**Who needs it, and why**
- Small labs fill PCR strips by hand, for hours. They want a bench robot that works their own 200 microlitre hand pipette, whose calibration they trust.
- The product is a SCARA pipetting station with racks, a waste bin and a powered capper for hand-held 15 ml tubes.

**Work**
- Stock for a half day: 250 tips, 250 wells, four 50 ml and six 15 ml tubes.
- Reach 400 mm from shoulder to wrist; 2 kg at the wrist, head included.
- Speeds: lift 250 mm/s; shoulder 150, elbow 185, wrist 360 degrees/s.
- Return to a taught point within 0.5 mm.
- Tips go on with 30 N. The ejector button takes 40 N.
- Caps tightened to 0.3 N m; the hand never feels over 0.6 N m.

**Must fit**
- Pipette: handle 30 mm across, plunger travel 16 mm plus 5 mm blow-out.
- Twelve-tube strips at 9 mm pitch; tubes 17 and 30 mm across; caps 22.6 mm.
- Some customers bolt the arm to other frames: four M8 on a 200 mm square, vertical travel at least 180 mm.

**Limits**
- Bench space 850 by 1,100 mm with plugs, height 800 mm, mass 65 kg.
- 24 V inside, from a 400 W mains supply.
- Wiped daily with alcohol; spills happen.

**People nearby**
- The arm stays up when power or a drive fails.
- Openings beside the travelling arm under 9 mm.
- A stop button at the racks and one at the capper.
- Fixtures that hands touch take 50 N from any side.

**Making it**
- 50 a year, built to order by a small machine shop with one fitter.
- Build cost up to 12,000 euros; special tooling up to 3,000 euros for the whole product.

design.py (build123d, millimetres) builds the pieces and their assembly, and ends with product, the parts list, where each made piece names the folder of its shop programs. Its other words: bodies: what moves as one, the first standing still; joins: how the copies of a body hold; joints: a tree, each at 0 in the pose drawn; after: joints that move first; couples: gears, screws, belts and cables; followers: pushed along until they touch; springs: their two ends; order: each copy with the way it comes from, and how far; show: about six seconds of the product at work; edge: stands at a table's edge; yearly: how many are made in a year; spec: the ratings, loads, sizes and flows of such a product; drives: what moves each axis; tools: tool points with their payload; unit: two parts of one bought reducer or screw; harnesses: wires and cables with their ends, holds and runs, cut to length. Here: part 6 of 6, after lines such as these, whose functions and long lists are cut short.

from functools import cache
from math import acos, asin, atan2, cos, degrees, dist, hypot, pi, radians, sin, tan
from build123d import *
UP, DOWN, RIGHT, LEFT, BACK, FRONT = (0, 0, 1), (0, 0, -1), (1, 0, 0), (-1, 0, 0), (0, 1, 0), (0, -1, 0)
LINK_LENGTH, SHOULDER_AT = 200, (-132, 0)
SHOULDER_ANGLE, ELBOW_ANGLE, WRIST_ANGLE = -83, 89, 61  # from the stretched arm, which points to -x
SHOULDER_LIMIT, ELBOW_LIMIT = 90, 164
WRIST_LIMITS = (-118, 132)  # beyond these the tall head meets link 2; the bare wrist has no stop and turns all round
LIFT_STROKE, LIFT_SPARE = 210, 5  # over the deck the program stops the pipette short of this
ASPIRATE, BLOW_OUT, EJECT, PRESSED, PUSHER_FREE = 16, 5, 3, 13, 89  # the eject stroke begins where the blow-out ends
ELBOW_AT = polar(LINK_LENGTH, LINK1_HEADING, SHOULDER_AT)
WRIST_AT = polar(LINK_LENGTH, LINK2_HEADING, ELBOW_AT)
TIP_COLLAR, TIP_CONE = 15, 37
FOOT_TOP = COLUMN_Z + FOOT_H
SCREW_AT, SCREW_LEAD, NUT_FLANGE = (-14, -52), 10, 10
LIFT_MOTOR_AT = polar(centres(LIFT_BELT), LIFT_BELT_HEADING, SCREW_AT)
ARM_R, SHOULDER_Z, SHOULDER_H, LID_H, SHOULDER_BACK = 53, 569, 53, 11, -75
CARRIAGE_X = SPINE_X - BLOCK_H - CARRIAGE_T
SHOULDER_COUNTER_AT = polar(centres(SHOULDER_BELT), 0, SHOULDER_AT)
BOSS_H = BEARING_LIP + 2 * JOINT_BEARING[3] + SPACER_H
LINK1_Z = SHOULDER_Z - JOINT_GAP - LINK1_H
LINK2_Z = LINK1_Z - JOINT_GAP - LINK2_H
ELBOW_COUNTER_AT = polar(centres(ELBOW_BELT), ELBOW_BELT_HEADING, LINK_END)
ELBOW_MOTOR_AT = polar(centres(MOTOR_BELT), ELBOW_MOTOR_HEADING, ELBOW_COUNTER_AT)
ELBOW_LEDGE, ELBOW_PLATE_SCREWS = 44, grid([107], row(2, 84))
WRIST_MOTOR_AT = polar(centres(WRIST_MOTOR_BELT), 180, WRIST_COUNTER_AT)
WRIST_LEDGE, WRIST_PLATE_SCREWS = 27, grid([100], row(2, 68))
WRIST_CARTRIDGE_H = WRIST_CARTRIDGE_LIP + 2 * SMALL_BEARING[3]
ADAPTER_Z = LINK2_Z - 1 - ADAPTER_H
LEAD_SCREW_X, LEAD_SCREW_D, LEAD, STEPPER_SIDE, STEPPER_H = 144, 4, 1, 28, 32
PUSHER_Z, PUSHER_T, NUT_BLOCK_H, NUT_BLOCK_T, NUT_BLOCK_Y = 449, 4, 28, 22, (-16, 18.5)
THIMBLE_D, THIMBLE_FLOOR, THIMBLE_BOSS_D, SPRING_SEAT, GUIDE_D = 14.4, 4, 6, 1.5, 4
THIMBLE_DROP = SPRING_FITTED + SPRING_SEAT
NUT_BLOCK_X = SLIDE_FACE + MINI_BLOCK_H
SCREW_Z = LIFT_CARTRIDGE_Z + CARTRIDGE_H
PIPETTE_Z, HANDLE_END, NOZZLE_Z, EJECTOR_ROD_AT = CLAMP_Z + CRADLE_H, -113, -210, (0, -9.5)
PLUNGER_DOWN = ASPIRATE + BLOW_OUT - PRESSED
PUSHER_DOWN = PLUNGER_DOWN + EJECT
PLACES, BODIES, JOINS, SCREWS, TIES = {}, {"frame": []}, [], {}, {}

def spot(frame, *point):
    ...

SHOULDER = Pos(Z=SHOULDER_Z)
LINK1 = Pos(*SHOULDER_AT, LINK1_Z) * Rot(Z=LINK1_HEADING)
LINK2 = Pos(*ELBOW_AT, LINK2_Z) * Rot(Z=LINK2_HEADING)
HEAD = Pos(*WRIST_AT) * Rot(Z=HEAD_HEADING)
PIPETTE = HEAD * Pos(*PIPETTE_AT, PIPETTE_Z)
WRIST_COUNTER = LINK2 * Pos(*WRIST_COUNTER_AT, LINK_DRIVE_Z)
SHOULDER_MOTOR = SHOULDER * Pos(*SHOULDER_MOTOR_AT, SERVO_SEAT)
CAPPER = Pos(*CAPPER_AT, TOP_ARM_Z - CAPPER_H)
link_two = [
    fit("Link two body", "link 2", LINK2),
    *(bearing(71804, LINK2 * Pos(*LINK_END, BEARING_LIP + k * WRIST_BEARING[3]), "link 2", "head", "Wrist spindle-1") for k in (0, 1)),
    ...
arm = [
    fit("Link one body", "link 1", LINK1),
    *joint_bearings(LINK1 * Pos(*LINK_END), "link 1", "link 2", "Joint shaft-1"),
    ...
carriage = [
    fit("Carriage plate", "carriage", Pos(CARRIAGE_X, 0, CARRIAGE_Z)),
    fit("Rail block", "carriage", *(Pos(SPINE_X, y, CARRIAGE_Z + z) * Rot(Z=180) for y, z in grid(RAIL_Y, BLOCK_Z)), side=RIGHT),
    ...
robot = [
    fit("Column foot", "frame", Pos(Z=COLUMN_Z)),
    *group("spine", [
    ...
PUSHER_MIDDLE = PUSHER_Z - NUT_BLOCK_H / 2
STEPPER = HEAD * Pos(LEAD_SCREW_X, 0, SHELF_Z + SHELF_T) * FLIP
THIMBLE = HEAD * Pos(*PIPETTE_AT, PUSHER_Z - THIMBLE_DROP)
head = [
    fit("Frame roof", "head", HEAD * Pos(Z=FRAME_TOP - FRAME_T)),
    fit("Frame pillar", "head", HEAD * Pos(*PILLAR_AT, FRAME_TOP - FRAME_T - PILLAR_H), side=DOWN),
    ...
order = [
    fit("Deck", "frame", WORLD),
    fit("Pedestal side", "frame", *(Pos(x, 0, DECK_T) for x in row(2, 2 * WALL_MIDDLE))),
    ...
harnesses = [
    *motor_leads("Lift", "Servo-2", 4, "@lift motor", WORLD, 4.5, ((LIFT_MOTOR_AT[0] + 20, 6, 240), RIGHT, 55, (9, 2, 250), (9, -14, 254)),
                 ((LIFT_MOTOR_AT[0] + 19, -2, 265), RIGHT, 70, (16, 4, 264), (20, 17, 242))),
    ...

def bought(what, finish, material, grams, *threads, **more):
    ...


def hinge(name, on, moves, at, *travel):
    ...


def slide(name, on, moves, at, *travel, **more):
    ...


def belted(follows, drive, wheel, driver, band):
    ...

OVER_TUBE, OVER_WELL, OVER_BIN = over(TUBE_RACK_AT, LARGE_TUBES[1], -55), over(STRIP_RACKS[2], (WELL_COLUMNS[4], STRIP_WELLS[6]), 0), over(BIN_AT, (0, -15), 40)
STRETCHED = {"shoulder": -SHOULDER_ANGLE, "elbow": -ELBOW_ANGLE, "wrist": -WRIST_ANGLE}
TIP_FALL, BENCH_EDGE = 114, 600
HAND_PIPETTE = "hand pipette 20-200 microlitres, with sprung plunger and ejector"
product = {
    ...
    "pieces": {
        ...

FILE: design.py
        "Pipette": bought(HAND_PIPETTE, "#d2d2d0 plastic", "PP", 65),
        "Plunger": bought(HAND_PIPETTE, "#bcbcba plastic", "PP", 9),
        "Ejector": bought(HAND_PIPETTE, "#b4b4b2 plastic", "PP", 10),
        "Tip": bought("pipette tip 200 microlitres", "#d9e03a plastic", "PP", 0.3, prop=True),
        "Tube strip": bought("strip of twelve 0.2 ml tubes", "white plastic", "PP", 3, prop=True),
        "Large tube": bought("centrifuge tube 50 ml", "clear", "PP", 10, prop=True),
        "Waste bin": bought("lab box 90x150x90 for used tips", "#e6e2e4 plastic", "PP", 75, prop=True),
    },
    "bodies": BODIES,
    "joins": JOINS,
    "joints": [
        slide("lift", "frame", "carriage", [CARRIAGE_X, 0, SHOULDER_Z], LIFT_SPARE - LIFT_STROKE, LIFT_SPARE, after=STRETCHED),  # the whole stroke needs the pipette beyond the bench
        hinge("shoulder", "carriage", "link 1", [*SHOULDER_AT, SHOULDER_Z], -SHOULDER_LIMIT - SHOULDER_ANGLE, SHOULDER_LIMIT - SHOULDER_ANGLE)
        | {"after": {"elbow": -58, "wrist": -60}},
        hinge("elbow", "link 1", "link 2", [*ELBOW_AT, LINK1_Z], -ELBOW_LIMIT - ELBOW_ANGLE, ELBOW_LIMIT - ELBOW_ANGLE),  # the program keeps head and link 2 off the column
        hinge("wrist", "link 2", "head", [*WRIST_AT, LINK2_Z], *(limit - WRIST_ANGLE for limit in WRIST_LIMITS)),
        slide("pusher", "head", "pusher", spot(HEAD, NUT_BLOCK_X, 0, PUSHER_MIDDLE), -PUSHER_DOWN, PUSHER_FREE),
        slide("plunger", "head", "plunger", spot(PIPETTE, 0, 0, 0), -PLUNGER_DOWN, PRESSED),
        slide("thimble", "pusher", "thimble", spot(THIMBLE, 0, 0, THIMBLE_DROP + PUSHER_T / 2), 0, EJECT),
        slide("ejector", "head", "ejector", spot(PIPETTE, 0, 0, HANDLE_END), -EJECT, 0),
        slide("tip", "head", "tip", spot(PIPETTE, 0, 0, NOZZLE_Z), -TIP_FALL, 0, comes_out=True, after=OVER_BIN, holds_by=["Tip-40", "Pipette-1"]),  # the ejector pushes it 2, then it falls
        hinge("capper", "frame", "capper", spot(CAPPER, 0, 0, 0)),
        hinge("ball screw", "frame", "ball screw", [*SCREW_AT, SCREW_Z]),
        hinge("lift rotor", "frame", "lift rotor", [*LIFT_MOTOR_AT, FOOT_TOP]),
        hinge("shoulder countershaft", "carriage", "shoulder countershaft", spot(SHOULDER, *SHOULDER_COUNTER_AT, BOSS_H)),
        hinge("shoulder rotor", "carriage", "shoulder rotor", spot(SHOULDER_MOTOR, 0, 0, 0)),
        hinge("elbow countershaft", "link 1", "elbow countershaft", spot(LINK1, *ELBOW_COUNTER_AT, BOSS_H)),
        hinge("elbow rotor", "link 1", "elbow rotor", spot(LINK1, *ELBOW_MOTOR_AT, ELBOW_LEDGE)),
        hinge("wrist countershaft", "link 2", "wrist countershaft", spot(WRIST_COUNTER, 0, 0, WRIST_CARTRIDGE_H)),
        hinge("wrist rotor", "link 2", "wrist rotor", spot(LINK2, *WRIST_MOTOR_AT, WRIST_LEDGE)),
        hinge("lead screw", "head", "lead screw", spot(STEPPER, 0, 0, 0)),
    ],
    "couples": [
        {"follows": "ball screw", "drive": "lift", "ratio": -360 / SCREW_LEAD, "between": ["Ball screw-1", "Ball nut-1"], "unit": True},
        {"follows": "lead screw", "drive": "pusher", "ratio": -360 / LEAD, "between": ["Lead screw-1", "Lead nut-1"], "unit": True},
        belted("lift rotor", "ball screw", "Motor pulley-3", "Screw pulley-1", "Lift belt-1"),
        belted("shoulder countershaft", "shoulder", "Pinion-2", "Shoulder pulley-1", "Shoulder belt-1"),
        belted("shoulder rotor", "shoulder countershaft", "Motor pulley-2", "Counter wheel-2", "Motor belt-2"),
        belted("elbow countershaft", "elbow", "Pinion-1", "Elbow pulley-1", "Elbow belt-1"),
        belted("elbow rotor", "elbow countershaft", "Motor pulley-1", "Counter wheel-1", "Motor belt-1"),
        belted("wrist countershaft", "wrist", "Wrist pinion-1", "Wrist pulley-1", "Wrist belt-1"),
        belted("wrist rotor", "wrist countershaft", "Wrist motor pulley-1", "Wrist counter wheel-1", "Wrist motor belt-1"),
    ],
    "followers": [
        {"joint": "plunger", "between": ["Plunger-1", "Thimble-1"], "toward": 1},
        {"joint": "thimble", "between": ["Thimble-1", "Plunger-1"], "toward": -1},
        {"joint": "ejector", "between": ["Ejector-1", "Ejector disc-1"], "toward": 1},
    ],
    "springs": [{"copy": "Thimble spring-1", "from": ["thimble", spot(THIMBLE, 0, 0, SPRING_SEAT)], "to": ["pusher", spot(THIMBLE, 0, 0, THIMBLE_DROP)]}],
    "drives": [  # no more than motor torque x ratio x 0.9; the peak is the drive's current limit
        {"joint": "lift", "by": ["Servo-2", "Servo rotor-2"], "rated": 300, "peak": 600, "speed": 250, "brake": True},
        {"joint": "shoulder", "by": ["Servo-1", "Servo rotor-1"], "rated": 5.7, "peak": 11, "speed": 150},
        {"joint": "elbow", "by": ["Elbow motor-1", "Elbow rotor-1"], "rated": 2.8, "peak": 6, "speed": 185},
        {"joint": "wrist", "by": ["Wrist motor-1", "Wrist rotor-1"], "rated": 0.5, "peak": 1, "speed": 360},
        {"joint": "pusher", "by": ["Stepper-1", "Lead screw-1"], "rated": 150, "peak": 220, "speed": 20},  # 0.027 N m at 1200 rpm; stripping a tip takes 50 + 40 N
        {"joint": "capper", "by": ["Capper motor-1", "Capper shaft-1"], "rated": 0.6, "peak": 1.2, "speed": 360},  # at the hub; the socket slips before the hand feels this
    ],
    "tools": [{"on": "Wrist adapter-1", "at": [*WRIST_AT, ADAPTER_Z], "payload_kg": 2}],
    "edge": [-1, 0, BENCH_EDGE],
    "harnesses": harnesses,
    "order": order,
    "show": [
        {"move": {**OVER_TUBE, "lift": LIFT_SPARE, "pusher": PRESSED - ASPIRATE, "capper": 360}, "seconds": 1},
        {"move": {"lift": -102}, "seconds": 0.7},
        {"move": {"pusher": PRESSED + 2}, "seconds": 0.9},  # draws the sample
        {"move": {"lift": LIFT_SPARE}, "seconds": 0.7},
        {"move": {**OVER_WELL, "capper": 0}, "seconds": 1},
        {"move": {"lift": -38}, "seconds": 0.3},
        {"move": {"pusher": EJECT - PUSHER_DOWN}, "seconds": 1},  # dispenses it
        {"move": {"lift": 0}, "seconds": 0.3},
        {"move": OVER_BIN, "seconds": 0.6},
        {"move": {"pusher": -PUSHER_DOWN, "tip": -TIP_FALL}, "seconds": 0.4},  # strips the tip
    ],
    "spec": {"grams": 55000, "volts": 24, "watts": 400, "mates": [["Base plate-1", "holes 200"], ["Motor shelf-1", "NEMA 11"]],
             "flows": [{"of": "air", "bar": 0.02, "in": spot(PIPETTE, 0, 0, NOZZLE_Z - TIP_COLLAR - TIP_CONE + 2), "out": spot(PIPETTE, 0, 0, -95), "bore": 0.5}],
             "loads": [{"on": "Ejector disc-1", "newtons": 40, "way": list(UP)}, {"on": "Pipette-1", "newtons": 30, "way": list(UP), "at": spot(PIPETTE, 0, 0, NOZZLE_Z)}]},
}
